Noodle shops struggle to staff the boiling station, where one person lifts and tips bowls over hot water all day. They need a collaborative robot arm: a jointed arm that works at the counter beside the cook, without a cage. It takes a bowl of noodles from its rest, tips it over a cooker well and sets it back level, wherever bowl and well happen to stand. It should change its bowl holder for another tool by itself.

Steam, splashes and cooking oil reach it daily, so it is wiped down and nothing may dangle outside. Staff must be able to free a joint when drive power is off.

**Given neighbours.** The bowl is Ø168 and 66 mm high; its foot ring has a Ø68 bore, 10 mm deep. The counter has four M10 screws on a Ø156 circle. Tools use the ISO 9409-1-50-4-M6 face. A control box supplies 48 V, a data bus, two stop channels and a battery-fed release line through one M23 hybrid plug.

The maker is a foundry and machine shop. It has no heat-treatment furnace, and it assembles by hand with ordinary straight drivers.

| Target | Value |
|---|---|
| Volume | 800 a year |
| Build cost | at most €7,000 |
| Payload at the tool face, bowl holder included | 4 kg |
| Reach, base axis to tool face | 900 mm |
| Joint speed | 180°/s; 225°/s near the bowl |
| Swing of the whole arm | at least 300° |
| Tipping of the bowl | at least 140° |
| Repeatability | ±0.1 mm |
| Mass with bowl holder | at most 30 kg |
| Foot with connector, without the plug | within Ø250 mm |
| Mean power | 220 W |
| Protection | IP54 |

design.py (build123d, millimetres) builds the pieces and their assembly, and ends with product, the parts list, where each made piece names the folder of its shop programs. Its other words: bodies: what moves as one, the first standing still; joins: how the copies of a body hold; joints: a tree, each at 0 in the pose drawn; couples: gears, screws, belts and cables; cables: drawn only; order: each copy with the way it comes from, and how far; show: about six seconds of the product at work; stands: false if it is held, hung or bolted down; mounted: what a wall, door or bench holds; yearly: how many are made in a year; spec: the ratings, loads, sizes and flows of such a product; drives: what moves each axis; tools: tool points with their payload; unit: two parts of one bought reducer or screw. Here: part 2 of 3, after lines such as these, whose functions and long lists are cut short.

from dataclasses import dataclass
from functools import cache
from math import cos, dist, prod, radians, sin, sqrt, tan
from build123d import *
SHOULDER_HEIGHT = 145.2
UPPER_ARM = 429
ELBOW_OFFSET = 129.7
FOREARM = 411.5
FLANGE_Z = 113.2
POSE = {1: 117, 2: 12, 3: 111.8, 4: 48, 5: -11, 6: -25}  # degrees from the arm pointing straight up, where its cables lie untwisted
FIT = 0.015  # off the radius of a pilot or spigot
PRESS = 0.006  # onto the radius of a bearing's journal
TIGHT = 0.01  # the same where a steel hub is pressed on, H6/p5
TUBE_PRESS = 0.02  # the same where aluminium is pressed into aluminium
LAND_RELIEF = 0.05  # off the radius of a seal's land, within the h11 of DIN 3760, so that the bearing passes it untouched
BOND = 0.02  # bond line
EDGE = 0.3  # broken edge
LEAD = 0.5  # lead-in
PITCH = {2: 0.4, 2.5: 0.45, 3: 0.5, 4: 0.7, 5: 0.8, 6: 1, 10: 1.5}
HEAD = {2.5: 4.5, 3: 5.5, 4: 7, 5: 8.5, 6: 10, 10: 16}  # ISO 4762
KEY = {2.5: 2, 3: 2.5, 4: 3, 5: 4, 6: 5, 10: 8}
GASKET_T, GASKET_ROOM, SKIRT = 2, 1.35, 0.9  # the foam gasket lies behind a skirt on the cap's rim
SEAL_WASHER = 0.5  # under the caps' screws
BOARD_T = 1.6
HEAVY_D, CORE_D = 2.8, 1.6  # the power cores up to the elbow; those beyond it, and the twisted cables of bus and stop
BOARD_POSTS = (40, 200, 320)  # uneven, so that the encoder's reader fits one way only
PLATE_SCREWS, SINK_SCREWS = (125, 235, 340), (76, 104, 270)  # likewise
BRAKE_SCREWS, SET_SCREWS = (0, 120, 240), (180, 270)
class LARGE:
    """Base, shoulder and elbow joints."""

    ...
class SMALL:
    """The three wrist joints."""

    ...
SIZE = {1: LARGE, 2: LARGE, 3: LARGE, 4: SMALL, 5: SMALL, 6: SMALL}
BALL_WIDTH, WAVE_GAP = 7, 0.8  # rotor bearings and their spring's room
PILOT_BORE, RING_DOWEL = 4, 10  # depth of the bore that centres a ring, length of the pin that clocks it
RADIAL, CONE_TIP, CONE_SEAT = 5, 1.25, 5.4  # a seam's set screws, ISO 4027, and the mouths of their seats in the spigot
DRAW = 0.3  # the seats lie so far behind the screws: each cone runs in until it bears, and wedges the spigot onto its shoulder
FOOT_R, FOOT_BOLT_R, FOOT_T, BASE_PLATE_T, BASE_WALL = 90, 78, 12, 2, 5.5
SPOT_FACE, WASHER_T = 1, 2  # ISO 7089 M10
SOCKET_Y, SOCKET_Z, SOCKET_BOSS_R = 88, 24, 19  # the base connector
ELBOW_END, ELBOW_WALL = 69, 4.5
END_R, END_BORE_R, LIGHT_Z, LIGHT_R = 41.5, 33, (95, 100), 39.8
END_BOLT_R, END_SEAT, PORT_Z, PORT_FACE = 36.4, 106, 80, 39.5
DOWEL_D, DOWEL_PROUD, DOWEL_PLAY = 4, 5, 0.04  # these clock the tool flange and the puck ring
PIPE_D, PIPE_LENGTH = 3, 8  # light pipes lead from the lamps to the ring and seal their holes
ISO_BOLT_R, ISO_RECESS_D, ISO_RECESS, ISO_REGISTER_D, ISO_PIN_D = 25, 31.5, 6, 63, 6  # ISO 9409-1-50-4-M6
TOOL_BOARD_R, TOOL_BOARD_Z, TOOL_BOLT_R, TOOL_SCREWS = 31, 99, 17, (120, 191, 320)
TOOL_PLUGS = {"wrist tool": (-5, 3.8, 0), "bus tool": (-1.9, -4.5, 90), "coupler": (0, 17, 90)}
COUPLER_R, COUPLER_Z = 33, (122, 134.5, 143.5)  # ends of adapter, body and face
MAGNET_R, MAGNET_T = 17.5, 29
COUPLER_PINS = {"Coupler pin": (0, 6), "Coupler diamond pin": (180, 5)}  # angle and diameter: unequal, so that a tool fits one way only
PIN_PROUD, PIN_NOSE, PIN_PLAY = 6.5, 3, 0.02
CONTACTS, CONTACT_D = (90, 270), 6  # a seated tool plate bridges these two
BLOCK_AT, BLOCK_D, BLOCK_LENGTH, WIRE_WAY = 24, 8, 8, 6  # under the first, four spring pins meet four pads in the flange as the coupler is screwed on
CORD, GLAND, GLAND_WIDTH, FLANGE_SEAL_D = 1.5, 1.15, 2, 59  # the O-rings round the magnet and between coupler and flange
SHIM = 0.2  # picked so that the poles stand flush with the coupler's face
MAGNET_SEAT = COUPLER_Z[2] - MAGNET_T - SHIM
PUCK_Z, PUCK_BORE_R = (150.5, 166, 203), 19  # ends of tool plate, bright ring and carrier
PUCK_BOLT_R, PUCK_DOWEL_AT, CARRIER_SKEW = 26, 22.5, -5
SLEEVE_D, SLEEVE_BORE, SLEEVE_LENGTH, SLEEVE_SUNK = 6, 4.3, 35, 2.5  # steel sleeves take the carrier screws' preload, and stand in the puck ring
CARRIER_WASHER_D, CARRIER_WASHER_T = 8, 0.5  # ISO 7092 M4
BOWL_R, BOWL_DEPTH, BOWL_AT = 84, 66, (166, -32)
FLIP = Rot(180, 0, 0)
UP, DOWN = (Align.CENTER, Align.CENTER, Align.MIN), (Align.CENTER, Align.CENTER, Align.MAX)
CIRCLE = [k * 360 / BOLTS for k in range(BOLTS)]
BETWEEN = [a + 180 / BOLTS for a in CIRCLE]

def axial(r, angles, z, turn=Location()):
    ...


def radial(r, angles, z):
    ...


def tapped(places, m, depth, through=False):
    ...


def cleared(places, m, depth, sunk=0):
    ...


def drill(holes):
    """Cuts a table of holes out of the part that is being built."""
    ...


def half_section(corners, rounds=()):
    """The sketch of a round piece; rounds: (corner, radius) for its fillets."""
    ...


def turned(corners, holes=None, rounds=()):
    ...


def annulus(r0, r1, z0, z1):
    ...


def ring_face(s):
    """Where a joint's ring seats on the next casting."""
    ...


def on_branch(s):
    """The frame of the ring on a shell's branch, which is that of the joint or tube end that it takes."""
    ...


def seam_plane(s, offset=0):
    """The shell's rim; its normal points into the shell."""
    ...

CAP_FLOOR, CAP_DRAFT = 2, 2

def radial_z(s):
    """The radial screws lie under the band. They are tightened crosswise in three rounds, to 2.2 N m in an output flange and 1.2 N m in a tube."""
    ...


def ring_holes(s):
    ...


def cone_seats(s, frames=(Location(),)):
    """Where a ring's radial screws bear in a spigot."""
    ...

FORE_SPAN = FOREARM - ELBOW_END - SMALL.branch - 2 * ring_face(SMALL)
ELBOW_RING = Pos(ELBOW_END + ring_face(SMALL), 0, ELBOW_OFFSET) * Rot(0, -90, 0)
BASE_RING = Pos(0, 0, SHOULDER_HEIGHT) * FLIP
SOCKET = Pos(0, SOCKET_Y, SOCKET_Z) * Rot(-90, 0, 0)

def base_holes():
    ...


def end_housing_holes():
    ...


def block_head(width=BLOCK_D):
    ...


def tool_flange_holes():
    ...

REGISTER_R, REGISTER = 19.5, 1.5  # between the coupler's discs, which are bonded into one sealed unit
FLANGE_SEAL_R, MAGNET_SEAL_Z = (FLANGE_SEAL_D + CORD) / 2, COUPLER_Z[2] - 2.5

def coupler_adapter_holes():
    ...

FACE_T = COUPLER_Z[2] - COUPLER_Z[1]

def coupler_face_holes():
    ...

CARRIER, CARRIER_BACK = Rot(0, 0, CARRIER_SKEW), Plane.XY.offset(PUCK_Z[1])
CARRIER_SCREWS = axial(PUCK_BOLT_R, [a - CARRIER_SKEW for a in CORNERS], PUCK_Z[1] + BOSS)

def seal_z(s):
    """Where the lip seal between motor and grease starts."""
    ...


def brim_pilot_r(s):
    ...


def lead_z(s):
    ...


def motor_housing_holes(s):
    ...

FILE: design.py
def brake_z(s):
    """The brake's seat, which is also the heat sink's register."""
    return s.plate[0] - REGISTER


def sink_bore_r(s):
    return s.brake_r + 0.5


def rear_plate_section(s):
    (back, face), pilot_r, register_r = s.plate, s.stator_r, sink_bore_r(s) - FIT
    front, floor = face + REGISTER, s.rear_ball - WAVE_GAP
    return [(s.ball_r - 3, brake_z(s), EDGE), (register_r, brake_z(s), EDGE), (register_r, back), (s.plate_r, back, EDGE), (s.plate_r, face, EDGE), (pilot_r, face),
            (pilot_r, front, EDGE), (s.ball_r + 0.01, front, LEAD), (s.ball_r + 0.01, floor), (s.ball_r - 3, floor)]


def rear_plate_holes(s):
    back, thick = s.plate[0], s.plate[1] - s.plate[0]
    return {"plate screws": cleared(axial(s.plate_bolt_r, PLATE_SCREWS, back, FLIP), s.small_bolt, thick),
            "posts and heat sink": tapped(axial(s.post_r, BOARD_POSTS + SINK_SCREWS, back, FLIP) + axial(s.cap_screw_r, s.cap_screws, back, FLIP), s.small_bolt, thick, True),
            "brake screws": tapped(axial(s.brake_bolt_r, BRAKE_SCREWS, brake_z(s), FLIP), s.small_bolt, thick + 2 * REGISTER, True)}


def make_rear_plate(s):
    with BuildPart() as plate:
        revolve(half_section(rear_plate_section(s)), Axis.Z)
        split(bisect_by=Plane.YZ.offset(s.plate_flat), keep=Keep.BOTTOM)  # the cables' way to the branch
        drill(rear_plate_holes(s))
    return plate.part


def reader_z(s):
    return s.plate[0] - s.post


CODE_GAP, READER_T = 0.5, 1.2


def shaft_flats(s):
    """From and to along z of the flats under brake hub and wave generator, which are both pressed on."""
    return (reader_z(s) + CODE_GAP + s.code_t, brake_z(s) - 1), (s.cam[0], s.spline_top - 0.5)


def flat_x(s):
    return s.journal_r - 1


def clip_groove(s):
    return s.clip_r, s.cam[1], s.cam[1] + s.clip_t + 0.1


def rotor_shaft_section(s):
    (code, brake), (cam, lip) = shaft_flats(s)
    rear, front = reader_z(s) + CODE_GAP, s.spline_top + s.outer_seal[1] - 0.6
    journal, seat, end, shoulder, rotor = s.journal_r + PRESS, s.journal_r - 0.5 + TIGHT, s.journal_r - 1, s.journal_r + 1.5, s.rotor_r - BOND
    land = s.journal_r - LAND_RELIEF
    return [(s.shaft_bore_r, rear, EDGE), (end - 0.5 - FIT, rear, EDGE), (end - 0.5 - FIT, code), (seat, code, EDGE), (seat, brake), (journal, brake, 0.2),
            (journal, s.rear_ball + BALL_WIDTH), (shoulder, s.rear_ball + BALL_WIDTH), (shoulder, s.stack[0] - 0.5), (rotor, s.stack[0] - 0.5, LEAD),
            (rotor, s.stack[1]), (s.rotor_r + 1.5, s.stack[1]), (s.rotor_r + 1.5, s.stack[1] + 2, EDGE), (shoulder, s.stack[1] + 2),
            (shoulder, s.front_ball), (journal, s.front_ball), (journal, s.front_ball + BALL_WIDTH), (land, seal_z(s)), (land, cam, 0.1), (seat, cam),
            (seat, lip - LEAD), (end, lip), (end, front, LEAD), (s.shaft_bore_r, front, EDGE)]


def make_rotor_shaft(s):
    root_r, z0, z1 = clip_groove(s)
    with BuildPart() as shaft:
        revolve(half_section(rotor_shaft_section(s)), Axis.Z)
        revolve(half_section(annulus(root_r, s.journal_r, z0, z1)), Axis.Z, mode=Mode.SUBTRACT)
        for z0, z1 in shaft_flats(s):
            with Locations((flat_x(s), 0, z0)):
                Box(5, 20, z1 - z0, align=(Align.MIN, Align.CENTER, Align.MIN), mode=Mode.SUBTRACT)
    return shaft.part


def tube_mouth(s):
    """The end of the output flange's hub, into which the cable tube is pressed."""
    return s.spline_top + s.outer_seal[1] + s.tube_seat


def output_flange_section(s):
    skirt, rim_r, floor, hub_r = s.spline_top - 2, s.spigot_r - FIT, s.spline_top + s.outer_seal[1], s.tube_end_r + 5
    return [(s.spline_r + FIT, skirt, EDGE), (rim_r, skirt, EDGE), (rim_r, s.shoulder, LEAD), (hub_r, s.shoulder), (hub_r, tube_mouth(s), EDGE),
            (s.tube_end_r, tube_mouth(s), EDGE), (s.tube_end_r, floor, 0.2), (s.outer_seal[0], floor), (s.outer_seal[0], s.spline_top, LEAD), (s.spline_r + FIT, s.spline_top)]


def output_flange_holes(s):
    return {"output screws": cleared(axial(s.output_bolt_r, BETWEEN, s.shoulder), s.bolt, s.shoulder - s.spline_top, s.shoulder - s.output_seat),
            "radial screws": cone_seats(s)}


def make_output_flange(s):
    return turned(output_flange_section(s), output_flange_holes(s))


def output_code_z(s):
    return reader_z(s) - READER_T - CODE_GAP - s.code_t


TAIL_WIDTH, SINK_T, SINK_SCREW = 4, 4.5, 25


def tail_z(s):
    """Where the cable tube and its bearing end."""
    return output_code_z(s) - 0.8 - TAIL_WIDTH


def cable_tube_section(s):
    """One shoulder stops on the output flange, and the other sets the code ring's gap."""
    code, flange, journal_r, seat_r = output_code_z(s) + s.code_t, tube_mouth(s) - s.tube_seat, s.tube_end_r - FIT, s.tube_end_r + TUBE_PRESS
    return [(s.tube_bore_r, tail_z(s), EDGE), (journal_r, tail_z(s), EDGE), (journal_r, code), (s.tube_r, code), (s.tube_r, flange), (seat_r, flange),
            (seat_r, tube_mouth(s), EDGE), (s.tube_bore_r, tube_mouth(s), EDGE)]


def make_cable_tube(s):
    return turned(cable_tube_section(s))


def sink_z(s):
    """The heat sink's back."""
    return tail_z(s) + TAIL_WIDTH - SINK_T


def board_z(s):
    return sink_z(s) - s.spacer


def post_room_r(s):
    return s.hexagon - 1


def sink_r(s):
    return s.post_r + 4.5


def heat_sink_section(s):
    rim_r, floor, lip_r = sink_r(s), sink_z(s) + SINK_T, s.tail_r - 0.7
    return [(lip_r, sink_z(s)), (rim_r, sink_z(s), EDGE), (rim_r, s.plate[0], EDGE), (sink_bore_r(s), s.plate[0], EDGE), (sink_bore_r(s), floor),
            (s.tail_r - PRESS, floor, EDGE), (s.tail_r - PRESS, tail_z(s)), (lip_r, tail_z(s))]


def heat_sink_holes(s):
    height = s.plate[0] - sink_z(s)
    return {"heat sink screws": cleared(axial(s.post_r, SINK_SCREWS, sink_z(s), FLIP), s.small_bolt, height, height + STUD - SINK_SCREW),
            "board screws": tapped([Pos(x, y, sink_z(s)) * FLIP for x, y in s.board_screws], s.small_bolt, SINK_T, True)}


def make_heat_sink(s):
    """A bridge over brake and encoders. It holds the cable tube's bearing, and its two legs lead the board's heat to the rear plate and so to the shell."""
    with BuildPart() as sink:
        revolve(half_section(heat_sink_section(s)), Axis.Z)
        split(bisect_by=Plane.YZ.offset(s.board_flat), keep=Keep.BOTTOM)
        with BuildSketch(Plane.XY.offset(sink_z(s) + SINK_T)):
            Circle(s.plate_r)
            Rectangle(s.leg, 2 * s.plate_r, mode=Mode.SUBTRACT)
        extrude(amount=-sink_z(s), mode=Mode.SUBTRACT)
        with Locations(*axial(s.cap_screw_r, s.cap_screws, sink_z(s))):
            Cylinder(post_room_r(s), SINK_T, align=UP, mode=Mode.SUBTRACT)
        drill(heat_sink_holes(s))
    return sink.part


def board_holes(s):
    return [Pos(x, -y) for x, y in s.board_screws]


def make_drive_board(s):
    """In the joint's frame turned over, so that its parts look up along z, toward the cap."""
    with BuildPart() as board:
        with BuildSketch():
            Circle(s.board_r)
            Circle(s.board_hole_r, mode=Mode.SUBTRACT)
            split(bisect_by=Plane.YZ.offset(s.board_flat), keep=Keep.BOTTOM)
            Rectangle(3 * s.board_r, 2 * s.plugs["encoder"][1], mode=Mode.INTERSECT)
            with Locations(*axial(s.cap_screw_r, s.cap_screws, 0)):
                Circle(post_room_r(s), mode=Mode.SUBTRACT)
            with Locations(*board_holes(s)):
                Circle(s.small_bolt / 2 + 0.1, mode=Mode.SUBTRACT)
        extrude(amount=BOARD_T)
    return board.part


# Each core or twisted cable of the harness: diameter, colour, and its lane where they lie side by side
CORES = {"plus": (HEAVY_D, "red", 3.3), "minus": (HEAVY_D, "black", 0.3), "plus 1": (CORE_D, "red", 4.5), "plus 2": (CORE_D, "red", 2.7),
         "minus 1": (CORE_D, "black", 0.9), "minus 2": (CORE_D, "black", -0.9), "bus": (CORE_D, "blue", -2.7), "stop": (CORE_D, "yellow", -4.5)}
# A clamp is a rubber bung with a tight hole for each core. The threaded harness is laid in by the slits, and the bung pushed into its seat, which squeezes it
CLAMP_LENGTH, CLAMP_BRIM, CLAMP_SQUEEZE, PINCH, SLIT = 7, 0.8, 0.3, 0.8, 0.6


def core_hole(core, s):
    return Vector(s.core_r, 0).rotate(Axis.Z, (s.cores.index(core) + 0.5) * 360 / len(s.cores))


def clamp_dish(s):
    """The cores bend away over this hollow in the brim."""
    rim_r = s.core_r + 2.2
    return turned([(0, -CLAMP_BRIM), (rim_r, -CLAMP_BRIM), (rim_r - CLAMP_BRIM, 0), (0, 0)])


def make_clamp(s, bore_r, seat):
    """Its brim seats on z = 0, and the cables' pull draws it on."""
    r, nose_r = bore_r + CLAMP_SQUEEZE, s.tube_bore_r - LEAD
    with BuildPart() as clamp:
        revolve(half_section([(0, -CLAMP_BRIM), (bore_r + 1, -CLAMP_BRIM), (bore_r + 1, 0), (r, 0), (r, seat, LEAD), (nose_r, seat),
                              (nose_r, CLAMP_LENGTH, EDGE), (0, CLAMP_LENGTH)]), Axis.Z)
        add(clamp_dish(s), mode=Mode.SUBTRACT)
        with BuildSketch(Plane.XY.offset(-CLAMP_BRIM)):
            for core, at in zip(s.cores, PolarLocations(s.core_r, len(s.cores), 180 / len(s.cores)).local_locations):
                with Locations(at):
                    Circle(round(PINCH * CORES[core][0], 1) / 2)
                    Rectangle(s.board_hole_r, SLIT, align=(Align.MIN, Align.CENTER))
        extrude(amount=CLAMP_BRIM + CLAMP_LENGTH, mode=Mode.SUBTRACT)
    return clamp.part


def make_cable_clamp(s):
    """In the board's hole; its nose leads the cores into the turning tube without touching it."""
    return make_clamp(s, s.board_hole_r, BOARD_T + s.spacer)


def make_output_clamp(s):
    """In the tube's mouth. The harness twists between the two clamps, and lies still from them to its plugs."""
    return make_clamp(s, s.tube_bore_r, CLAMP_LENGTH - 1)


TOOL_SPACER = 1


def make_tool_board():
    with BuildPart() as board:
        with BuildSketch():
            Circle(TOOL_BOARD_R)
            with Locations(*axial(BLOCK_AT, [-CONTACTS[0]], 0)):
                Circle(3, mode=Mode.SUBTRACT)  # passes the pad block's plug
            with Locations(*axial(TOOL_BOLT_R, [-a for a in TOOL_SCREWS], 0)):
                Circle(1.35, mode=Mode.SUBTRACT)
        extrude(amount=BOARD_T)
    return board.part


# ---------------------------------------------------------------- the bought units of a drive
def race(s):
    """Radius, height and half diagonal of the crossed rollers."""
    return s.spline_r + 0.25, (s.bearing + s.bearing_top) / 2, s.bolt - 0.5


def o_ring_groove(bore, face, way):
    return [(bore / 2 - 0.2, face), (bore / 2 - 0.2, face + 0.78 * way), (bore / 2 + 1.2, face + 0.78 * way), (bore / 2 + 1.2, face)]


def make_flexspline(s):
    # Round and without teeth
    wall, web = 0.5, s.bearing - 0.7
    return turned([(brim_pilot_r(s), s.brim), *o_ring_groove(s.o_rings[1], s.brim, 1), (s.reducer_r, s.brim), (s.reducer_r, s.bearing), (s.flex_r, s.bearing),
                   (s.flex_r, s.cam[1]), (s.flex_r - wall, s.cam[1]), (s.flex_r - wall, web), (brim_pilot_r(s), web)],
                  {"reducer screws": cleared(axial(s.reducer_bolt_r, BETWEEN, s.bearing), s.bolt, s.bearing - s.brim)})


def make_main_bearing_outer(s):
    r, z, half = race(s)
    return turned([(r + 0.25, s.bearing), (s.reducer_r, s.bearing), (s.reducer_r, s.bearing_top, EDGE), (r + 0.25, s.bearing_top),
                   (r + 0.25, z + half - 0.22), (r + half + 0.03, z), (r + 0.25, z - half + 0.22)],
                  {"reducer screws": cleared(axial(s.reducer_bolt_r, BETWEEN, s.bearing_top), s.bolt, s.bearing_top - s.bearing)})


def make_main_bearing_inner(s):
    (r, z, half), top = race(s), s.bearing_top + 1
    return turned([(s.flex_r + 1.5, s.bearing + 1), (s.spline_r, s.bearing + 1), (s.spline_r, z - half), (r, z - half), (r + half, z), (r, z + half),
                   (s.spline_r, z + half), (s.spline_r, top), (s.flex_r + 1.5, top)], {"output screws": output_threads(s)})


def output_threads(s):
    return tapped(axial(s.output_bolt_r, BETWEEN, s.bearing_top + 1), s.bolt, 2.5 * s.bolt)


def make_circular_spline(s):
    seat = s.bearing_top + 1
    return turned([(s.flex_r + 0.05, s.spline_top), *o_ring_groove(s.o_rings[0], s.spline_top, -1), (s.spline_r, s.spline_top, LEAD), (s.spline_r, seat), (s.flex_r + 0.05, seat)],
                  {"output screws": cleared(axial(s.output_bolt_r, BETWEEN, s.spline_top), s.bolt, s.spline_top - seat)})


def flatted_bore(s):
    with BuildSketch() as bore:
        Circle(s.journal_r - 0.5)
        split(bisect_by=Plane.YZ.offset(flat_x(s) + FIT), keep=Keep.BOTTOM)
    return bore.sketch


def make_wave_generator(s):
    """The cam in its flexible ball bearing."""
    (z0, z1), r = s.cam, s.flex_r - 0.55
    with BuildPart() as cam:
        revolve(half_section([(0, z0), (r, z0, EDGE), (r, z1, EDGE), (r - 1.2, z1), (r - 1.2, z1 - 1.5), (r - 5, z1 - 1.5), (r - 5, z1), (0, z1)]), Axis.Z)
        extrude(flatted_bore(s), 100, mode=Mode.SUBTRACT)
    return cam.part


SLOTS, POLES, AIR_GAP = 18, 20, 0.6


def make_stator(s):
    with BuildPart() as stack:
        with BuildSketch(Plane.XY.offset(s.stack[0])):
            Circle(s.stator_r)
            Circle(s.gap_r, mode=Mode.SUBTRACT)
            with PolarLocations(s.gap_r, SLOTS):
                Rectangle(1.4 * (s.stator_r - s.gap_r), 2, mode=Mode.SUBTRACT)
        extrude(amount=s.stack[1] - s.stack[0])
    return stack.part


def make_winding(s):
    (z0, z1), deep = s.stack, 0.7 * (s.stator_r - s.gap_r)
    with BuildPart() as winding:
        for a, b in ((z0 - s.winding, z0), (z1, z1 + s.winding)):
            revolve(half_section([(r, z, 0.8) for r, z in annulus(s.gap_r + 0.3, s.stator_r - 1.8, a, b)]), Axis.Z)
        with BuildSketch(Plane.XY.offset(z0 - 1)):
            with PolarLocations(s.gap_r + deep / 2 + 0.1, SLOTS):
                Rectangle(deep - 0.8, 1.8)
        extrude(amount=z1 - z0 + 2)
    return winding.part


def make_magnet_rotor(s):
    with BuildPart() as rotor:
        with BuildSketch(Plane.XY.offset(s.stack[0])):
            Circle(s.gap_r - AIR_GAP)
            Circle(s.rotor_r, mode=Mode.SUBTRACT)
            with PolarLocations(s.gap_r - AIR_GAP, POLES):
                Rectangle(3.6, 0.8, mode=Mode.SUBTRACT)
        extrude(amount=s.stack[1] - s.stack[0])
    return rotor.part


def raceway(r, width=BALL_WIDTH):
    return [(r, width / 2 - 1.3), (r - 0.7, width / 2 - 0.7), (r - 0.7, width / 2 + 0.7), (r, width / 2 + 1.3)]


def make_ball_bearing_inner(s):
    return turned([(s.journal_r, 0, EDGE), (s.journal_r + 1.9, 0), *raceway(s.journal_r + 1.9), (s.journal_r + 1.9, BALL_WIDTH), (s.journal_r, BALL_WIDTH, EDGE)])


def make_ball_bearing_outer(s):
    # In one with its balls and shields
    bore_r, lip_r = s.journal_r + 1.93, s.ball_r - 1.9
    return turned([(bore_r, 0.3), (lip_r, 0.3), (lip_r, 0), (s.ball_r, 0, EDGE), (s.ball_r, BALL_WIDTH, EDGE), (lip_r, BALL_WIDTH),
                   (lip_r, BALL_WIDTH - 0.3), (bore_r, BALL_WIDTH - 0.3), *raceway(bore_r)[::-1]])


def make_wave_spring(s):
    # A flat ring of its fitted height
    return turned(annulus(s.ball_r - 2.8, s.ball_r - 0.5, 0, WAVE_GAP))


def make_lip_seal(shaft_r, outer_r, width):
    return turned([(shaft_r + 0.6, 0), (outer_r, 0, LEAD), (outer_r, width, LEAD), (outer_r - 1.3, width), (outer_r - 1.3, 1.3), (shaft_r + 1.6, 1.3),
                   (shaft_r + 1.4, 0.8 * width), (shaft_r + 0.4, 0.8 * width), (shaft_r - 0.04, 0.6 * width)])


def make_o_ring(bore, cord=1):
    with BuildPart() as ring:
        Torus((bore + cord) / 2, cord / 2)
    return ring.part


def make_circlip(s):
    with BuildPart() as clip:
        with BuildSketch():
            with Locations((-0.5, 0)):
                Circle(s.clip_r + 2.4)
            Circle(s.clip_r, mode=Mode.SUBTRACT)
            Rectangle(30, 3, align=(Align.MIN, Align.CENTER), mode=Mode.SUBTRACT)
        extrude(amount=s.clip_t)
    return clip.part


def make_brake_body(s):
    # Friction plate, armature, springs and coil in one, as they lie when released
    z, room_r, bore_r = brake_z(s), s.brake_bolt_r - 3, s.journal_r + 3
    return turned([(bore_r, z), (s.brake_r, z, EDGE), (s.brake_r, z - s.brake_t, LEAD), (bore_r, z - s.brake_t), (bore_r, z - 4.1), (room_r, z - 4.1),
                   (room_r, z - 1.9), (bore_r, z - 1.9)], {"screws": cleared(axial(s.brake_bolt_r, BRAKE_SCREWS, z), s.small_bolt, s.brake_t)})


def brake_spline(s, play=0):
    with BuildSketch() as spline:
        Circle(s.journal_r + 2.4 + play)
        with PolarLocations(s.journal_r + 2.4, 8):
            Rectangle(2 - 2 * play, 4 - 2 * play, mode=Mode.SUBTRACT)
    return spline.sketch


def make_brake_hub(s):
    with BuildPart() as hub:
        with BuildSketch(Plane.XY.offset(brake_z(s) - 1)):
            add(brake_spline(s))
            add(flatted_bore(s), mode=Mode.SUBTRACT)
        extrude(amount=-8)
    return hub.part


def make_brake_disc(s):
    """It floats on the hub's splines, and comes off with the brake."""
    with BuildPart() as disc:
        with BuildSketch(Plane.XY.offset(brake_z(s) - 2)):
            Circle(s.brake_bolt_r - 3.5)
            add(brake_spline(s, FIT), mode=Mode.SUBTRACT)
        extrude(amount=-2)
    return disc.part


SET_SCREW = 3  # ISO 4026 M2


def code_bores(s):
    """The radii of the motor's and of the output's code ring's bore."""
    return s.journal_r - 1.5, s.tube_end_r


def code_threads(s, bore_r):
    return tapped(radial(s.code_r, SET_SCREWS, s.code_t / 2), 2, s.code_r - bore_r, True)


def make_code_ring(s, bore_r):
    return turned([(r, z, 0.2) for r, z in annulus(bore_r, s.code_r, 0, s.code_t)], {"set screws": code_threads(s, bore_r)})


def tail_race_r(s):
    return (s.tube_end_r + s.tail_r) / 2


def make_tail_bearing_inner(s):
    r = tail_race_r(s)
    return turned([(s.tube_end_r, 0, 0.2), (r, 0), *raceway(r, TAIL_WIDTH), (r, TAIL_WIDTH), (s.tube_end_r, TAIL_WIDTH, 0.2)])


def make_tail_bearing_outer(s):
    # In one with its balls and shields
    r = tail_race_r(s) + 0.03
    return turned([(r, 0), (s.tail_r, 0, 0.2), (s.tail_r, TAIL_WIDTH, 0.2), (r, TAIL_WIDTH), *raceway(r, TAIL_WIDTH)[::-1]])


def make_reader_board(s):
    """Reads the motor's code ring with one face and the output's with the other, and counts the output's turns, also without power."""
    with BuildPart() as board:
        with BuildSketch(Plane.XY.offset(reader_z(s))):
            Circle(s.code_r + 5)
            for at in axial(s.post_r / 2, BOARD_POSTS, 0):
                with Locations(at):
                    SlotCenterToCenter(s.post_r, s.hexagon + 2)
            Circle(s.tube_r + 1, mode=Mode.SUBTRACT)
            with Locations(*axial(s.post_r, BOARD_POSTS, 0)):
                Circle(s.small_bolt / 2 + 0.1, mode=Mode.SUBTRACT)
        extrude(amount=-READER_T)
    return board.part


# ---------------------------------------------------------------- standard parts
STUD, POST_THREAD = 5, 7


@cache
def make_screw(m, length):
    """ISO 4762."""
    with BuildPart() as screw:
        revolve(half_section([(0, -length), (m / 2, -length, 0.12 * m), (m / 2, 0), (HEAD[m] / 2, 0), (HEAD[m] / 2, m, 0.1 * m), (0, m)]), Axis.Z)
        with BuildSketch(Plane.XY.offset(m)):
            RegularPolygon(KEY[m] / 2, 6, major_radius=False)
        extrude(amount=-0.55 * m, mode=Mode.SUBTRACT)
    return screw.part


def make_countersunk_screw(m, length, head_d):
    with BuildPart() as screw:
        revolve(half_section([(0, -length), (m / 2, -length, EDGE), (m / 2, (m - head_d) / 2), (head_d / 2, 0), (0, 0)]), Axis.Z)
        with BuildSketch():
            RegularPolygon(m / 3, 6, major_radius=False)
        extrude(amount=-0.4 * m, mode=Mode.SUBTRACT)
    return screw.part


def make_set_screw(m, length, tip_d, key):
    """ISO 4026 with a wide tip, ISO 4027 with a narrow one."""
    with BuildPart() as screw:
        revolve(half_section([(0, -length), (m / 2, -length, (m - tip_d) / 2), (m / 2, 0), (0, 0)]), Axis.Z)
        with BuildSketch():
            RegularPolygon(key / 2, 6, major_radius=False)
        extrude(amount=-0.6 * m, mode=Mode.SUBTRACT)
    return screw.part


def make_locating_pin(d, diamond=False):
    """Pressed in up to z = 0; its nose tapers at 30 degrees. A diamond pin bears across y only."""
    r = (d - PIN_PLAY) / 2
    with BuildPart() as pin:
        revolve(half_section([(0, -FACE_T), (d / 2 + PRESS, -FACE_T, LEAD), (d / 2 + PRESS, 0), (r, 0), (r, PIN_PROUD - PIN_NOSE),
                              (r - PIN_NOSE * tan(radians(30)), PIN_PROUD), (0, PIN_PROUD)]), Axis.Z)
        if diamond:
            with BuildSketch():
                Circle(d)
                Polygon((0.4 * d, 0), (0, 0.7 * d), (-0.4 * d, 0), (0, -0.7 * d), mode=Mode.SUBTRACT)
            extrude(amount=PIN_PROUD, mode=Mode.SUBTRACT)
    return pin.part


def make_contact_block(d, length, pins):
    """Gilt pins or pads in an insulator; its face is z = 0, with the pins pushed in flush."""
    with BuildPart() as block:
        revolve(half_section([(0, -length), (d / 2 - BOND, -length, EDGE), (d / 2 - BOND, -EDGE), (0, -EDGE)]), Axis.Z)
        if pins > 1:
            add(block_head(d - 2 * BOND))
            split(bisect_by=Plane.XY.offset(-EDGE), keep=Keep.BOTTOM)
        with PolarLocations(d / 4 if pins > 1 else 0, pins, 45):
            Cylinder(0.9 if pins > 1 else 1.5, 1, align=DOWN)
    return block.part


def make_gap_pad(s):
    with BuildPart() as pad:
        Box(*s.gap_pad, align=DOWN)
    return pad.part


def make_dowel(d, length):
    return turned([(0, 0), (d / 2, 0, 0.1 * d), (d / 2, length, 0.1 * d), (0, length)])


def make_post(s, length):
    """Hexagon standoff, male and female."""
    with BuildPart() as post:
        with BuildSketch():
            RegularPolygon(s.hexagon / 2, 6, major_radius=False, rotation=30)
        extrude(amount=length)
        Cylinder(s.small_bolt / 2, STUD, align=DOWN)
        with Locations((0, 0, length)):
            Cylinder(s.small_bolt / 2, POST_THREAD, align=DOWN, mode=Mode.SUBTRACT)
    return post.part


def cap_post(s):
    return s.plate[0] - s.cap_seat - CAP_FLOOR


def make_spacer(m, length):
    return turned(annulus(m / 2 + 0.1, m, 0, length))


def make_sealing_washer(m):
    return turned(annulus(m / 2 + 0.1, m + 0.5, 0, SEAL_WASHER))


def make_grommet(hole_d, length, wall=0.6, over=0.1):
    """A sleeve with a collar, which seats on z = 0."""
    r = hole_d / 2
    return turned([(r - wall, -length), (r + over, -length, 2 * over), (r + over, 0), (r + 1, 0), (r + 1, 1), (r - wall, 1, LEAD)])


def make_connector(thread_d, length, flange_d, flange_t, barrel_d, height, pins):
    """A round panel connector; its flange seats on z = 0."""
    with BuildPart() as connector:
        Cylinder(thread_d / 2, length, align=DOWN)
        Cylinder(flange_d / 2, flange_t, align=UP)
        Cylinder(barrel_d / 2, height, align=UP)
        with BuildSketch(Plane.XY.offset(height)):
            Circle(0.4 * barrel_d)
            Circle(0.28 * barrel_d, mode=Mode.SUBTRACT)
            with PolarLocations(0.18 * barrel_d, pins):
                Circle(0.04 * barrel_d)
        extrude(amount=-0.5 * barrel_d, mode=Mode.SUBTRACT)
    return connector.part


PORT_LENGTH, SOCKET_LENGTH, BUTTON_DEPTH, TAB, TAB_Y = 12, 12, 18, 5, 2.5


def make_button():
    # Its plunger is drawn in one with the barrel
    with BuildPart() as button:
        revolve(half_section([(0, -BUTTON_DEPTH), (5, -BUTTON_DEPTH), (5, -PORT_LENGTH), (6, -PORT_LENGTH), (6, 0), (7, 0), (7, 1.5, 0.8), (4.5, 1.5), (4.5, 3.5, EDGE), (0, 3.5)]), Axis.Z)
        with Locations((0, TAB_Y, -BUTTON_DEPTH), (0, -TAB_Y, -BUTTON_DEPTH)):
            Box(2.2, 0.5, TAB, align=DOWN)
    return button.part


def make_coupler_magnet():
    """Pot, potted coil and centre pole; its face is z = 0."""
    return turned([(0, 0), (8, 0), (8, -0.5), (14.5, -0.5), (14.5, 0), (MAGNET_R, 0, LEAD), (MAGNET_R, -MAGNET_T, LEAD), (0, -MAGNET_T)], {"screw": magnet_thread()})


def magnet_thread():
    return tapped([Pos(0, 0, -MAGNET_T) * FLIP], 4, 7)


# ---------------------------------------------------------------- frames: HOUSE[k] of a joint's shell, OUT[k] of its output
HOUSE, OUT = {}, {1: BASE_RING}
HOUSE[1] = OUT[1] * Rot(0, 0, 180 - POSE[1])
OUT[2] = HOUSE[1] * on_branch(LARGE)
HOUSE[2] = OUT[2] * Rot(0, 0, 180 + POSE[2])
HOUSE[3] = HOUSE[2] * Pos(UPPER_ARM, 0, 0) * Rot(0, 0, 180)
OUT[3] = HOUSE[3] * Rot(0, 0, 180 + POSE[3])
HOUSE[4] = OUT[3] * Pos(FOREARM, 0, ELBOW_OFFSET) * Rot(0, 180, 0)
OUT[4] = HOUSE[4] * Rot(0, 0, 180 - POSE[4])
HOUSE[5] = OUT[4] * on_branch(SMALL).inverse()
OUT[5] = HOUSE[5] * Rot(0, 0, 180 + POSE[5])
HOUSE[6] = OUT[5] * on_branch(SMALL).inverse()
OUT[6] = HOUSE[6] * Rot(0, 0, 180 + POSE[6])
UPPER_TUBE = HOUSE[2] * Pos(UPPER_ARM / 2, 0, 0) * Rot(0, -90, 0)
FORE_TUBE = OUT[3] * ELBOW_RING * Pos(0, 0, -FORE_SPAN / 2)
BOWL = OUT[6] * CARRIER * Pos(*BOWL_AT, sum(PUCK_Z[1:]) / 2) * Rot(-90, 0, 0)

# ---------------------------------------------------------------- the parts list: each piece's shape, its entry and its places
LINKS = ("base", "shoulder", "upper arm", "forearm", "wrist 1", "wrist 2", "end module")
AXES = {1: "J1 base", 2: "J2 shoulder", 3: "J3 elbow", 4: "J4 wrist 1", 5: "J5 wrist 2", 6: "J6 wrist 3"}
# A seam is a ring with its band and screws: frame, size and link. 1 to 6 are the joints, 7 to 10 the ends of the tubes.
SEAMS = {**{k: (OUT[k], SIZE[k], LINKS[k - 1 if k < 3 else k]) for k in AXES},
         7: (HOUSE[2] * on_branch(LARGE), LARGE, "upper arm"), 8: (HOUSE[3] * on_branch(LARGE), LARGE, "upper arm"),
         9: (OUT[3] * ELBOW_RING, SMALL, "forearm"), 10: (HOUSE[4] * on_branch(SMALL), SMALL, "forearm")}
HOUSE_LINK = {k: LINKS[k if k < 3 else k - 1] for k in AXES}
WHITE, DARK, BRIGHT = "#f4f1ea paint", "dark grey anodised aluminium", "polished aluminium"
PLACES, PIECES = {}, {}


def made(name, material, finish):
    return {"folder": name.lower().replace(" ", "_"), "material": material, "finish": finish}


def bought(name, material, finish, grams, **more):
    return {"bought": name, "material": material, "finish": finish, "grams": grams, **more}


def threads_of(holes):
    return [{"male": False, "d": holes.d, "pitch": holes.pitch, "from": list(at.position), "to": list((at * Pos(0, 0, -holes.depth)).position)} for at in holes.places]


def stud(d, pitch, length):
    return [{"male": True, "d": d, "pitch": pitch, "from": [0, 0, 0], "to": [0, 0, -length]}]


def cap_screw(m, length, finish="blackened steel"):
    return {"bought": f"ISO4762 M{m}x{length}", "finish": finish}


def enter(name, entry, unit, link, frame, places=(Location(),)):
    """entry: what is bought, or the material and finish of what is made."""
    PIECES[name] = entry if isinstance(entry, dict) else made(name, *entry)
    PLACES.setdefault(name, []).extend((unit, link, frame * at) for at in places)


def copies(name, unit=None):
    return [f"{name}-{n}" for n, (where, _, _) in enumerate(PLACES[name], 1) if unit in (None, where)]


def placed(name, shape):
    return [at * shape for _, _, at in PLACES[name]]


def level(*heights):
    return [Pos(0, 0, z) for z in heights]

UNITS = {
    LARGE: {"reducer": "strain wave reducer, hat unit 25 on its crossed roller bearing, 100 to 1, 67 N m", "reducer grams": (130, 540, 260, 210, 150),
            "motor": "frameless torque motor 76 x 26, bore 38, 48 V, 2 N m, with thermistor", "motor grams": (270, 150, 190),
            "brake": f"spring-applied brake 2.5 N m, 48 V {LARGE.brake_watts} W, splined hub for shaft 29, 72 x 16", "brake grams": (310, 19, 16),
            "encoder": "magnetic encoder kit 48, two code rings and reader, absolute 19 bit, with Wiegand turn counter, 3.3 V", "encoder grams": (12, 25, 28),
            "bearing": "thin section bearing 30 x 42 x 7, radial, 2.9 kN", "bearing grams": (15, 10),
            "tail": "thin section ball bearing 6704 ZZ, 20 x 27 x 4, 1.4 kN", "tail grams": (3.2, 2.7)},
    SMALL: {"reducer": "strain wave reducer, hat unit 17 on its crossed roller bearing, 100 to 1, 24 N m", "reducer grams": (55, 245, 120, 90, 60),
            "motor": "frameless torque motor 50 x 14, bore 26, 48 V, 0.42 N m, with thermistor", "motor grams": (69, 43, 49),
            "brake": f"spring-applied brake 0.5 N m, 48 V {SMALL.brake_watts} W, splined hub for shaft 19, 52 x 12", "brake grams": (120, 5, 10),
            "encoder": "magnetic encoder kit 34, two code rings and reader, absolute 18 bit, with Wiegand turn counter, 3.3 V", "encoder grams": (7, 9, 10),
            "bearing": "BEARING 6804", "bearing grams": (11, 7),
            "tail": "thin section ball bearing 6701 ZZ, 12 x 18 x 4, 0.9 kN", "tail grams": (1.7, 1.4)}}


def enter_joint(k):
    s, unit = SIZE[k], UNITS[SIZE[k]]
    fixed = lambda name, entry, *places: enter(f"{s.name} {name}", entry, k, HOUSE_LINK[k], HOUSE[k], *places)
    rotor = lambda name, entry, *places: enter(f"{s.name} {name}", entry, k, f"rotor {k}", HOUSE[k], *places)
    output = lambda name, entry, *places: enter(f"{s.name} {name}", entry, k, SEAMS[k][2], OUT[k], *places)
    part = lambda kind, n, material, finish, **more: bought(unit[kind], material, finish, unit[f"{kind} grams"][n], **more)
    seal = lambda r, size: bought(f"rotary shaft seal {2 * r} x {2 * size[0]} x {size[1]}, type A, FKM", "rubber FKM", "brown rubber", size[1])
    post = lambda length: bought(f"hexagon standoff M{s.small_bolt} x {length} + {STUD}, male and female", "stainless steel 303", "stainless steel", round(0.18 * length, 1),
                                 threads=stud(s.small_bolt, PITCH[s.small_bolt], STUD) + threads_of(tapped(level(length), s.small_bolt, POST_THREAD)))
    behind = lambda r, angles, z: axial(r, angles, z, FLIP)
    balls, sink = level(s.front_ball, s.rear_ball), heat_sink_holes(s)

    fixed("shell", ("aluminium A356", WHITE))
    fixed("cap", ("PC-ABS", "#f4f1ea plastic"))
    fixed("cap gasket", ("foam", "grey rubber"), [seam_plane(s, -GASKET_T).location])
    fixed("cap post", post(cap_post(s)), behind(s.cap_screw_r, s.cap_screws, s.plate[0]))
    fixed("sealing washer", {"bought": f"NYLON M{s.small_bolt}"}, behind(s.cap_screw_r, s.cap_screws, s.cap_seat))
    fixed("cap screw", cap_screw(s.small_bolt, 8, "stainless steel"), behind(s.cap_screw_r, s.cap_screws, s.cap_seat - SEAL_WASHER))
    fixed("motor housing", ("aluminium 6061-T6", "aluminium"))
    fixed("lead grommet", bought(f"slit sleeve grommet for a hole of {s.lead_hole_d:g}", "rubber NBR", "black rubber", 0.3), motor_housing_holes(s)["motor leads"].places)
    fixed("rear plate", ("aluminium 6061-T6", "aluminium"))
    fixed("rear plate screw", cap_screw(s.small_bolt, s.plate_screw), rear_plate_holes(s)["plate screws"].seats)
    fixed("motor stator", part("motor", 0, "laminated silicon steel", "steel"))
    fixed("motor winding", part("motor", 1, "copper, potted", "copper"))
    rotor("motor rotor", part("motor", 2, "steel ring with neodymium magnets", "nickel"))
    rotor("rotor shaft", ("alloy steel 42CrMo4", "blackened steel"))
    fixed("ball bearing outer ring", part("bearing", 0, "bearing steel", "ground steel"), balls)
    rotor("ball bearing inner ring", part("bearing", 1, "bearing steel", "ground steel"), balls)
    fixed("wave spring", bought(f"wave spring washer for a bearing of {2 * s.ball_r}, free height 2", "spring steel", "blackened steel", 1, flexible=True), level(s.rear_ball - WAVE_GAP))
    fixed("inner lip seal", seal(s.journal_r, s.inner_seal), level(seal_z(s)))
    output("outer lip seal", seal(s.journal_r - 1, s.outer_seal), [Pos(0, 0, s.spline_top + s.outer_seal[1]) * FLIP])
    fixed("flexspline", part("reducer", 0, "alloy steel", "bright steel"))
    fixed("crossed roller outer ring", part("reducer", 1, "bearing steel", "grey steel"))
    output("crossed roller inner ring", part("reducer", 2, "bearing steel", "ground steel", threads=threads_of(output_threads(s))))
    output("circular spline", part("reducer", 3, "ductile iron", "grey steel"))
    rotor("wave generator", part("reducer", 4, "bearing steel", "bright steel"))
    rotor("circlip", bought(f"external circlip DIN 471, {2 * s.journal_r - 1} x {s.clip_t}", "spring steel", "blackened steel", 2, flexible=True), level(s.cam[1]))
    fixed("brim O-ring", {"bought": f"ORING {s.o_rings[1]}x1"}, level(s.brim + 0.39))
    output("output O-ring", {"bought": f"ORING {s.o_rings[0]}x1"}, level(s.spline_top - 0.39))
    fixed("reducer screw", cap_screw(s.bolt, s.reducer_screw), axial(s.reducer_bolt_r, BETWEEN, s.bearing_top))
    output("output flange", ("aluminium 7075-T6", "aluminium"))
    output("output screw", cap_screw(s.bolt, s.output_screw), output_flange_holes(s)["output screws"].seats)
    output("cable tube", ("aluminium 6061-T6", "aluminium"))
    output("output clamp", ("rubber EPDM", "black rubber"), [Pos(0, 0, tube_mouth(s)) * Rot(0, 180, 0)])
    fixed("brake body", part("brake", 0, "mild steel S235", "zinc steel"))
    rotor("brake disc", part("brake", 1, "steel with linings", "black linings"))
    rotor("brake hub", part("brake", 2, "steel C45", "blackened steel"))
    fixed("brake screw", cap_screw(s.small_bolt, s.brake_t + 4), behind(s.brake_bolt_r, BRAKE_SCREWS, brake_z(s) - s.brake_t))
    fixed("encoder reader", part("encoder", 0, "FR4", "green"))
    for n, (name, link, z, bore_r) in enumerate(zip(("motor", "output"), (f"rotor {k}", SEAMS[k][2]), (reader_z(s) + CODE_GAP, output_code_z(s)), code_bores(s)), 1):
        ring, frame = part("encoder", n, "steel with a magnetic track", "black steel", threads=threads_of(code_threads(s, bore_r))), HOUSE[k] * Pos(0, 0, z)
        enter(f"{s.name} {name} encoder ring", ring, k, link, frame)
        enter("Encoder set screw", {"bought": f"ISO4026 M2x{SET_SCREW}"}, k, link, frame, radial(bore_r - FIT + SET_SCREW, SET_SCREWS, s.code_t / 2))
    fixed("board post", post(s.post), behind(s.post_r, BOARD_POSTS, s.plate[0]))
    fixed("reader screw", cap_screw(s.small_bolt, 6), behind(s.post_r, BOARD_POSTS, reader_z(s) - READER_T))
    fixed("heat sink", ("aluminium 6061-T6", "aluminium"))
    fixed("heat sink screw", cap_screw(s.small_bolt, SINK_SCREW), sink["heat sink screws"].seats)
    fixed("tail bearing outer ring", part("tail", 0, "bearing steel", "ground steel"), level(tail_z(s)))
    output("tail bearing inner ring", part("tail", 1, "bearing steel", "ground steel"), level(tail_z(s)))
    fixed("thermal pad", bought("thermal gap pad {} x {} x {}, 3 W/m K, self-adhesive".format(*s.gap_pad), "silicone", "grey rubber", round(0.003 * prod(s.gap_pad), 1)),
          [Pos(*s.gap_pad_at, sink_z(s))])
    fixed("cable clamp", ("rubber EPDM", "black rubber"), level(board_z(s) - BOARD_T))
    fixed("board spacer", bought(f"spacer sleeve for M{s.small_bolt}, {s.spacer} long", "aluminium", "aluminium", 0.1), sink["board screws"].places)
    fixed("drive board", ("FR4", "green"), [Pos(0, 0, board_z(s)) * FLIP])
    fixed("board screw", cap_screw(s.small_bolt, s.board_screw), [at * Pos(0, 0, s.spacer + BOARD_T) for at in sink["board screws"].places])


def ring_name(n):
    return f"{SEAMS[n][1].name} {'joint' if n in AXES else 'tube'} ring"


def enter_seam(n):
    frame, s, link = SEAMS[n]
    holes = ring_holes(s)
    enter(ring_name(n), ("aluminium 6061-T6", BRIGHT if n in AXES else WHITE), n, link, frame)
    enter(f"{s.name} band", ("rubber NBR", "black rubber"), n, link, frame)
    enter(f"{s.name} ring screw", cap_screw(s.bolt, s.ring_screw), n, link, frame, holes["ring screws"].seats)
    set_screw = bought(f"set screw ISO 4027 M{RADIAL} x {s.radial_screw}, cone point, 45H, thread lock", "alloy steel", "blackened steel", s.radial_screw / 10,
                       threads=stud(RADIAL, PITCH[RADIAL], s.radial_screw - (RADIAL - CONE_TIP) / 2))
    tip_r = s.spigot_r - (CONE_SEAT - CONE_TIP) / 2 + DRAW
    enter(f"{s.name} radial screw", set_screw, n, link, frame, radial(tip_r + s.radial_screw, CIRCLE, radial_z(s)))
    enter(f"{s.name} ring dowel", {"bought": f"ISO2338 {s.bolt}x{RING_DOWEL}"}, n, link, frame, axial(s.ring_bolt_r, BETWEEN[:1], ring_face(s) + 1.5 * s.bolt, FLIP))


def enter_links():
    base = lambda name, entry, *places: enter(name, entry, 0, "base", Location(), *places)
    end = lambda name, entry, *places: enter(name, entry, 0, "end module", OUT[6], *places)
    foot, wall = base_holes()["foot bolts"].seats, end_housing_holes()
    base("Base", ("aluminium A356", "#8f8a84 paint"))
    base("Base plate", ("aluminium 5052-H32", "aluminium"))
    base("Base plate screw", {"bought": "ISO10642 M3x8", "finish": "stainless steel"}, [at * Pos(0, 0, BASE_PLATE_T - 0.04) for at in base_holes()["plate screws"].places])
    base("Foot washer", {"bought": "ISO7089 M10", "finish": "stainless steel"}, foot)
    # The foot screws run 15 mm on into the counter's plate, and are cut off at its top
    base("Foot screw", bought("socket head screw M10, A2, drawn as far as the counter that it goes into", "stainless steel 304", "stainless steel", 28), [at * Pos(0, 0, WASHER_T) for at in foot])
    base("Base connector", bought("circular connector M23 hybrid, panel, 48 V 28 A and 5 signal pins", "brass, nickel plated", "nickel", 60, threads=stud(20, 1.5, SOCKET_LENGTH)), [SOCKET])
    enter("Upper arm tube", ("aluminium A356", WHITE), 0, "upper arm", UPPER_TUBE)
    enter("Elbow", ("aluminium A356", WHITE), 0, "forearm", OUT[3])
    enter("Forearm tube", ("aluminium A356", WHITE), 0, "forearm", FORE_TUBE)
    end("End housing", ("aluminium 6061-T6", "#dedbd4 paint"))
    end("Tool socket", bought("M8 socket, A-coded, 4 pins, screw-in M10 x 0.75 with sealing ring, 30 V, 3 A", "brass, nickel plated", "nickel", 6, threads=stud(10, 0.75, PORT_LENGTH)), wall["socket"].seats)
    end("Guide button", bought("push button, momentary, screw-in M12 x 0.75 with sealing ring, 36 V, 2 A", "stainless steel 304", "stainless steel", 6, threads=stud(12, 0.75, PORT_LENGTH)), wall["button"].seats)
    end("Light pipe", bought(f"light pipe {PIPE_D} x {PIPE_LENGTH}, clear", "PC", "clear", 0.1), [at * Pos(0, 0, -PIPE_LENGTH - 0.2) for at in wall["light windows"].places])
    end("Light ring", ("PC", "#e6e6e0 opal plastic"))
    end("End housing dowel", {"bought": f"ISO2338 {DOWEL_D}x10"}, axial(END_BOLT_R, [0], LIGHT_Z[1] + DOWEL_PROUD, FLIP))
    end("Tool flange", ("aluminium 6061-T6", "#dedbd4 paint"))
    end("Tool flange screw", cap_screw(3, 12, "stainless steel"), tool_flange_holes()["flange screws"].seats)
    end("Flange pad block", bought(f"sealed contact pad block {BLOCK_D} x {BLOCK_LENGTH} with keyed head, 4 poles, 36 V, 2 A, with lead and plug", "PBT and gilt brass", "black plastic", 0.8),
        tool_flange_holes()["pad block"].places)
    end("Tool board spacer", bought(f"spacer sleeve for M2.5, {TOOL_SPACER} long", "aluminium", "aluminium", 0.1), tool_flange_holes()["board screws"].places)
    end("Tool board", ("FR4", "green"), [TOOL_BOARD])
    end("Tool board screw", cap_screw(2.5, 8), axial(TOOL_BOLT_R, TOOL_SCREWS, TOOL_BOARD_Z - TOOL_SPACER - BOARD_T, FLIP))
    end("Flange dowel", {"bought": "ISO2338 6x12"}, axial(ISO_BOLT_R, [0], FLANGE_Z - 6))
    end("Flange O-ring", {"bought": f"ORING {FLANGE_SEAL_D}x{CORD}", "material": "rubber FKM"}, level(FLANGE_Z + GLAND / 2))
    end("Coupler adapter", ("aluminium 6061-T6", DARK))
    end("Coupler body", ("aluminium 6061-T6", DARK))
    end("Coupler face", ("aluminium 6061-T6", DARK))
    end("Coupler screw", cap_screw(6, 30, "stainless steel"), coupler_face_holes()["coupler screws"].seats)
    for (name, (angle, d)), shape in zip(COUPLER_PINS.items(), ("round", "diamond")):
        end(name, bought(f"locating pin, {shape}, taper nose, press shank {d} m6, hardened", "stainless steel 420", "stainless steel", d / 2), axial(ISO_BOLT_R, [angle], COUPLER_Z[2]))
    end("Coupler contact block", bought(f"sealed pogo pin block {BLOCK_D} x {BLOCK_LENGTH} with keyed head, 4 poles, 36 V, 2 A, stroke 1, with leads", "PBT and gilt brass", "black plastic", 0.8),
        coupler_adapter_holes()["spring pin block"].places)
    end("Coupler contact", bought(f"sealed pogo pin in an insulating bush {CONTACT_D} x {FACE_T:g}, 36 V, 2 A, stroke 1", "PBT and gilt brass", "brass", 0.6), coupler_face_holes()["contacts"].places)
    end("Coupler magnet", bought("permanent holding magnet with release coil 35 x 29, 300 N, 24 V 5 W", "steel", "nickel", 170, threads=threads_of(magnet_thread())), level(COUPLER_Z[2]))
    end("Magnet O-ring", {"bought": f"ORING {2 * MAGNET_R:g}x{CORD}", "material": "rubber FKM"}, level(MAGNET_SEAL_Z))
    end("Magnet shim", bought(f"shim ring 10 x 16 x {SHIM}, DIN 988", "stainless steel 304", "stainless steel", 0.2), level(MAGNET_SEAT))
    end("Magnet screw", cap_screw(4, 8, "stainless steel"), coupler_adapter_holes()["magnet screw"].seats)
    end("Tool plate", ("stainless steel 430", "dark grey stainless steel"))
    end("Puck dowel", {"bought": f"ISO2338 {DOWEL_D}x12", "finish": "stainless steel"}, axial(PUCK_BOLT_R, [PUCK_DOWEL_AT], COUPLER_Z[2] + EDGE))
    end("Puck ring", ("aluminium 6061-T6", BRIGHT))
    end("Bowl carrier", ("PA6-GF30", "#2e2b29 plastic"), [CARRIER])
    bosses = [CARRIER * at for at in CARRIER_SCREWS]
    end("Carrier sleeve", bought(f"compression limiter sleeve {SLEEVE_D} x {SLEEVE_BORE} x {SLEEVE_LENGTH}", "stainless steel 304", "stainless steel", 3.8), bosses)
    end("Carrier washer", bought("small washer ISO 7092 M4, A2", "stainless steel 304", "stainless steel", 0.14), bosses)
    end("Carrier screw", cap_screw(4, 55, "stainless steel"), [at * Pos(0, 0, CARRIER_WASHER_T) for at in bosses])
    enter("Bowl", bought(f"noodle bowl {2 * BOWL_R} x {BOWL_DEPTH}", "melamine", "black plastic", 175, prop=True), 0, "end module", BOWL)


TOOL_BOARD = Pos(0, 0, TOOL_BOARD_Z - TOOL_SPACER) * FLIP
enter_links()
for number in AXES:
    enter_joint(number)
for number in SEAMS:
    enter_seam(number)


def of(k, *names):
    """The copies of these pieces in joint or seam k."""
    return [copy for name in names for copy in copies(f"{SEAMS[k][1].name} {name}", k)]


def point(frame, *xyz):
    return [round(v, 3) for v in (frame * Pos(*xyz)).position]


def way(frame, *xyz):
    return [round(v, 6) for v in ((frame * Pos(*xyz)).position - frame.position).normalized()]


# ---------------------------------------------------------------- joins
def joint_joins(k):
    # Gasket and thermal pad are self-adhesive
    pairs = [("motor stator", "motor housing", "glue"), ("motor rotor", "rotor shaft", "glue"), ("cap gasket", "shell", "glue"), ("thermal pad", "heat sink", "glue"),
             ("wave generator", "rotor shaft", "press"), ("brake hub", "rotor shaft", "press"), ("ball bearing inner ring", "rotor shaft", "press"),
             ("cable tube", "output flange", "press"), ("tail bearing outer ring", "heat sink", "press"),
             ("inner lip seal", "motor housing", "press"), ("outer lip seal", "output flange", "press"),
             ("lead grommet", "motor housing", "press"), ("output clamp", "cable tube", "press"), ("cable clamp", "drive board", "press")]
    return [[a, *of(k, seat), how] for piece, seat, how in pairs for a in of(k, piece)] + [[of(k, "ball bearing outer ring")[0], *of(k, "motor housing"), "glue"]]


# ---------------------------------------------------------------- order of assembly
def put(names, frame=None, sign=1, travel=150):
    return {"put": names, "from": way(frame, 0, 0, sign), "travel": travel} if frame is not None else {"put": names}


def group(name, steps, frame, sign=1, travel=150):
    return [{"group": name, "steps": steps}, put([f"@{name}"], frame, sign, travel)]


def ring_steps(n):
    """The ring goes on its casting."""
    return [put(names, SEAMS[n][0], -1, 30) for names in (of(n, "ring dowel"), copies(ring_name(n), n), of(n, "ring screw"))]


def seam_steps(n):
    """With the spigot in the ring, the radial screws go in and the band is stretched over them."""
    # The band is endless: it waits on the neighbouring link while the seam is closed
    frame, s, _ = SEAMS[n]
    screws = [put([screw], frame * at, 1, 25) for screw, at in zip(of(n, "radial screw"), ring_holes(s)["radial screws"].places)]
    return screws + [{"put": of(n, "band"), "in_place": "opened"}]


def joint_steps(k):
    """A joint is built and run in on the bench, and gets the harness that runs through it."""
    front, back = (lambda *names: put(of(k, *names), HOUSE[k])), (lambda *names: put(of(k, *names), HOUSE[k], -1))
    bearings = [put(list(rings), HOUSE[k], sign) for rings, sign in zip(zip(of(k, "ball bearing inner ring"), of(k, "ball bearing outer ring")), (1, -1))]
    set_screws = [put([screw], HOUSE[k] * at, 1, 15) for screw, at in zip(copies("Encoder set screw", k), radial(0, 2 * SET_SCREWS, 0))]
    return [put(of(k, "shell")),
            *group(f"stator {k}", [put(of(k, "motor housing")), back("motor stator", "motor winding")], HOUSE[k]),
            put(of(k, "lead grommet"), HOUSE[k] * motor_housing_holes(SIZE[k])["motor leads"].places[0], 1, 7),
            *group(f"rotor {k}", [put(of(k, "rotor shaft")), back("motor rotor"), *bearings, back("brake hub")], HOUSE[k], -1),
            back("wave spring"), back("rear plate"), back("rear plate screw"), front("inner lip seal"), front("brim O-ring"),
            front("flexspline", "crossed roller outer ring", "crossed roller inner ring", "circular spline", "wave generator"),
            front("reducer screw"), front("circlip"), front("output O-ring"),
            *group(f"output {k}", [put(of(k, "output flange")), back("outer lip seal"), back("cable tube")], HOUSE[k]),
            front("output screw"), back("brake body", "brake disc"), back("brake screw"),
            back("motor encoder ring"), *set_screws[:2], back("board post"), back("encoder reader"), back("reader screw"), back("output encoder ring"), *set_screws[2:],
            back("cap post"),
            *group(f"heat sink {k}", [put(of(k, "heat sink")), front("tail bearing outer ring", "tail bearing inner ring"), back("thermal pad")], HOUSE[k], -1),
            back("heat sink screw"), back("board spacer"), back("drive board"), back("board screw"), back("cable clamp"), front("output clamp")]


def arm_order():
    on_end = lambda name, sign=1: put(copies(name), OUT[6], sign, 70)
    from_above = lambda name, sign=1: put(copies(name), Location(), sign, 80)
    ports = [pair for name, holes in (("Tool socket", "socket"), ("Guide button", "button"), ("Light pipe", "light windows"))
             for pair in zip(copies(name), end_housing_holes()[holes].places)]
    flange = [put(copies("Tool flange")), on_end("Flange pad block"), on_end("Tool board spacer", -1), on_end("Tool board", -1), on_end("Tool board screw", -1)]
    end_module = [put(copies("End housing")), *ring_steps(6), *[put([name], OUT[6] * at, 1, 30) for name, at in ports],
                  on_end("Light ring"), on_end("End housing dowel"), *group("flange", flange, OUT[6], 1, 30), on_end("Tool flange screw")]
    face = [put(copies("Coupler face")), *map(on_end, (*COUPLER_PINS, "Coupler contact", "Magnet O-ring"))]
    coupler = [put(copies("Coupler adapter")), on_end("Coupler contact block", -1), on_end("Magnet shim"), on_end("Coupler magnet"), on_end("Magnet screw", -1),
               on_end("Coupler body"), *group("face", face, OUT[6], 1, 40), on_end("Flange O-ring", -1)]
    carrier = [put(copies("Tool plate")), on_end("Puck dowel"), on_end("Puck ring"), *group("hook", [put(copies("Bowl carrier")), on_end("Carrier sleeve")], OUT[6], 1, 40),
               on_end("Carrier washer"), on_end("Carrier screw")]
    # The seams at the shoulder and at the forearm's root are closed on the bench, where a straight driver has room all round them
    shoulder = [*joint_steps(1), *ring_steps(2), *group("joint 2", joint_steps(2) + ring_steps(7), OUT[2], -1, 40), *seam_steps(2)]
    forearm = [put(copies("Elbow")), *ring_steps(3), *ring_steps(9), put(copies("Forearm tube"), SEAMS[9][0], -1, 40), *seam_steps(9)]
    hook = OUT[6] * CARRIER
    unhooking = [point(Location((0, 0, 0), hook.orientation), x, y, 0) for x, y in ((6.5, -9), (16, -1.5), (22.5, 14.5), (60, 0))]
    return [put(copies("Base")), put(copies("Base connector"), SOCKET, 1, 40), *ring_steps(1),
            from_above("Base plate", -1), from_above("Base plate screw", -1), from_above("Foot washer"), from_above("Foot screw"),
            *group("joints 1 and 2", shoulder, OUT[1], -1, 40), *seam_steps(1),
            put(copies("Upper arm tube"), SEAMS[7][0], -1, 40), *seam_steps(7),
            *group("joint 3", joint_steps(3) + ring_steps(8), SEAMS[8][0], 1, 40), *seam_steps(8),
            *group("forearm", forearm, OUT[3], 1, 40), *seam_steps(3),
            *group("joint 4", joint_steps(4) + ring_steps(10), SEAMS[10][0], 1, 40), *seam_steps(10),
            *group("joint 5", joint_steps(5) + ring_steps(4), OUT[4], 1, 40), *seam_steps(4),
            *group("joint 6", joint_steps(6) + ring_steps(5), OUT[5], 1, 40), *seam_steps(5),
            *group("end module", end_module, OUT[6], 1, 40), *seam_steps(6),
            *[put(of(k, name), HOUSE[k], -1, 90) for k in AXES for name in ("cap gasket", "cap", "sealing washer", "cap screw")],
            on_end("Flange dowel"), *group("coupler", coupler, OUT[6], 1, 40), on_end("Coupler screw"), *group("carrier", carrier, OUT[6], 1, 40),
            {"put": copies("Bowl"), "turn": {"at": point(hook, 118, 31.5, 0), "axis": way(hook, 0, 0, 1), "angle": -31}, "path": unhooking}]


# ---------------------------------------------------------------- cables
PLUG_UP = 2.5  # a plug's middle over its board
HEAVY, WRIST, SIGNALS = ("plus", "minus"), ("plus 1", "plus 2", "minus 1", "minus 2"), ("bus", "stop")
# A socket's pitch, and its cores from left to right. At a wrist's shaft the power has two plugs, each narrow enough to pass the cable tube
WAYS = {"power shaft": (5, HEAVY[::-1]), "wrist shaft": (2, WRIST), "pair 1 shaft": (2, WRIST[::2]), "pair 2 shaft": (2, WRIST[1::2]), "bus shaft": (3, SIGNALS),
        "power branch": (5, HEAVY), "wrist branch": (2, WRIST), "bus branch": (3, SIGNALS), "wrist tool": (2, WRIST), "bus tool": (3, SIGNALS)}


def bend_r(d):
    return 3.2 * d


def core_end(core, plugs, side):
    """Where a core leaves its socket on this side of a board, and the way that the socket faces."""
    name = next(name for name in plugs if name.endswith(side) and core in WAYS[name][1])
    (pitch, cores), (x, y, facing) = WAYS[name], plugs[name]
    return Vector(x, y) + Vector(0, pitch * ((len(cores) - 1) / 2 - cores.index(core))).rotate(Axis.Z, facing), Vector(1, 0).rotate(Axis.Z, facing)


def stations(link, frame, *rows):
    """Points of a cable, each x, y, z and its direction."""
    return [[link, point(frame, *row[:3]), way(frame, *row[3:])] for row in rows]


def backward(through):
    return [[link, at, [-v for v in heading]] for link, at, heading in reversed(through)]


def plug_z(s):
    return board_z(s) - BOARD_T - PLUG_UP


def through_shaft(k, core):
    """From the plug at the board's middle, in an arch to the clamp there, and through the cable tube and its clamp to the output."""
    s, turn = SIZE[k], bend_r(CORES[core][0])
    (end, _), hole, upright = core_end(core, s.plugs, "shaft"), core_hole(core, s), plug_z(s) + bend_r(CORE_D)
    heading = (hole - end).normalized()
    bend = hole - heading * turn
    down = lambda at, *heights: [(at.X, at.Y, z, 0, 0, 1) for z in heights]
    return (stations(HOUSE_LINK[k], HOUSE[k], (end.X, end.Y, plug_z(s), *heading), (bend.X, bend.Y, upright - turn, *heading), *down(hole, upright, board_z(s) - BOARD_T + CLAMP_LENGTH))
            + stations(SEAMS[k][2], OUT[k], *down(-hole, tube_mouth(s) - CLAMP_LENGTH, tube_mouth(s))))


def through_branch(k, core):
    """From the plug at the board's flat past the motor, and out of the branch where that leads into a tube."""
    s = SIZE[k]
    (end, _), z, lane, turn, run = core_end(core, s.plugs, "branch"), plug_z(s), CORES[core][2], bend_r(s.power_d), s.housing_r + s.power_d / 2 + 1.5
    into_tube = [(s.branch, lane, 0, 1, 0, 0)] if k in (2, 3, 4) else []
    return stations(HOUSE_LINK[k], HOUSE[k], (end.X, end.Y, z, 1, 0, 0), (end.X + s.plug, end.Y, z, 1, 0, 0), (end.X + s.plug + turn, end.Y, z + turn, 0, 0, 1),
                    (run, lane, run - s.branch, 0, 0, 1), *into_tube)


def arm_runs(core):
    """From the base connector to the elbow's board."""
    lane, depth = CORES[core][2], SHOULDER_HEIGHT - SOCKET_Z
    inlet = stations("base", OUT[1], (lane, -40, depth, 0, -1, 0), (lane, SOCKET_LENGTH - SOCKET_Y, depth, 0, -1, 0))
    half_twist = stations("upper arm", HOUSE[2], (UPPER_ARM / 2, 0, 2 * lane, 1, 0, 0))
    return [through_shaft(1, core) + inlet, through_branch(1, core) + backward(through_shaft(2, core)), through_branch(2, core) + half_twist + backward(through_branch(3, core))]


def wrist_runs(core):
    """From the elbow's board to the tool board."""
    lane, (end, facing), turn = CORES[core][2], core_end(core, TOOL_PLUGS, "tool"), bend_r(CORE_D)
    bend, rise = stations("forearm", OUT[3], (50, lane, ELBOW_OFFSET, 1, 0, 0), (ELBOW_END + 30, lane, ELBOW_OFFSET, 1, 0, 0)), end + facing * turn
    tool = stations("end module", OUT[6], (rise.X, rise.Y, TOOL_PLUG_Z - turn, 0, 0, 1), (end.X, end.Y, TOOL_PLUG_Z, *-facing))
    return [through_shaft(3, core) + bend + backward(through_branch(4, core)), *[through_shaft(k, core) + backward(through_branch(k + 1, core)) for k in (4, 5)],
            through_shaft(6, core) + tool]


def harness():
    return [{"d": CORES[core][0], "finish": f"{CORES[core][1]} rubber", "through": run}
            for power, runs in ((HEAVY, arm_runs), (WRIST, wrist_runs)) for core in power + SIGNALS for run in runs(core)]


def winding_lead(s, socket, d, off):
    """Out of the housing's slot, so far off its middle, and past the rear plate's flat."""
    (x, y, _), z, level_z, turn = s.plugs[socket], plug_z(s), lead_z(s) + off, bend_r(d)
    out = Vector(1, 0).rotate(Axis.Z, s.lead_at)
    start, skin, run = (out * r for r in (s.stator_r - 2, s.housing_r + 2 - d, s.housing_r + 2 - d + turn))
    return [(start.X, start.Y, level_z, *out), (skin.X, skin.Y, level_z, *out), (run.X, run.Y, level_z - turn, 0, 0, -1),
            (x + s.plug / 2 + turn, y, z + turn, 0, 0, -1), (x + s.plug / 2, y, z, -1, 0, 0), (x, y, z, -1, 0, 0)]
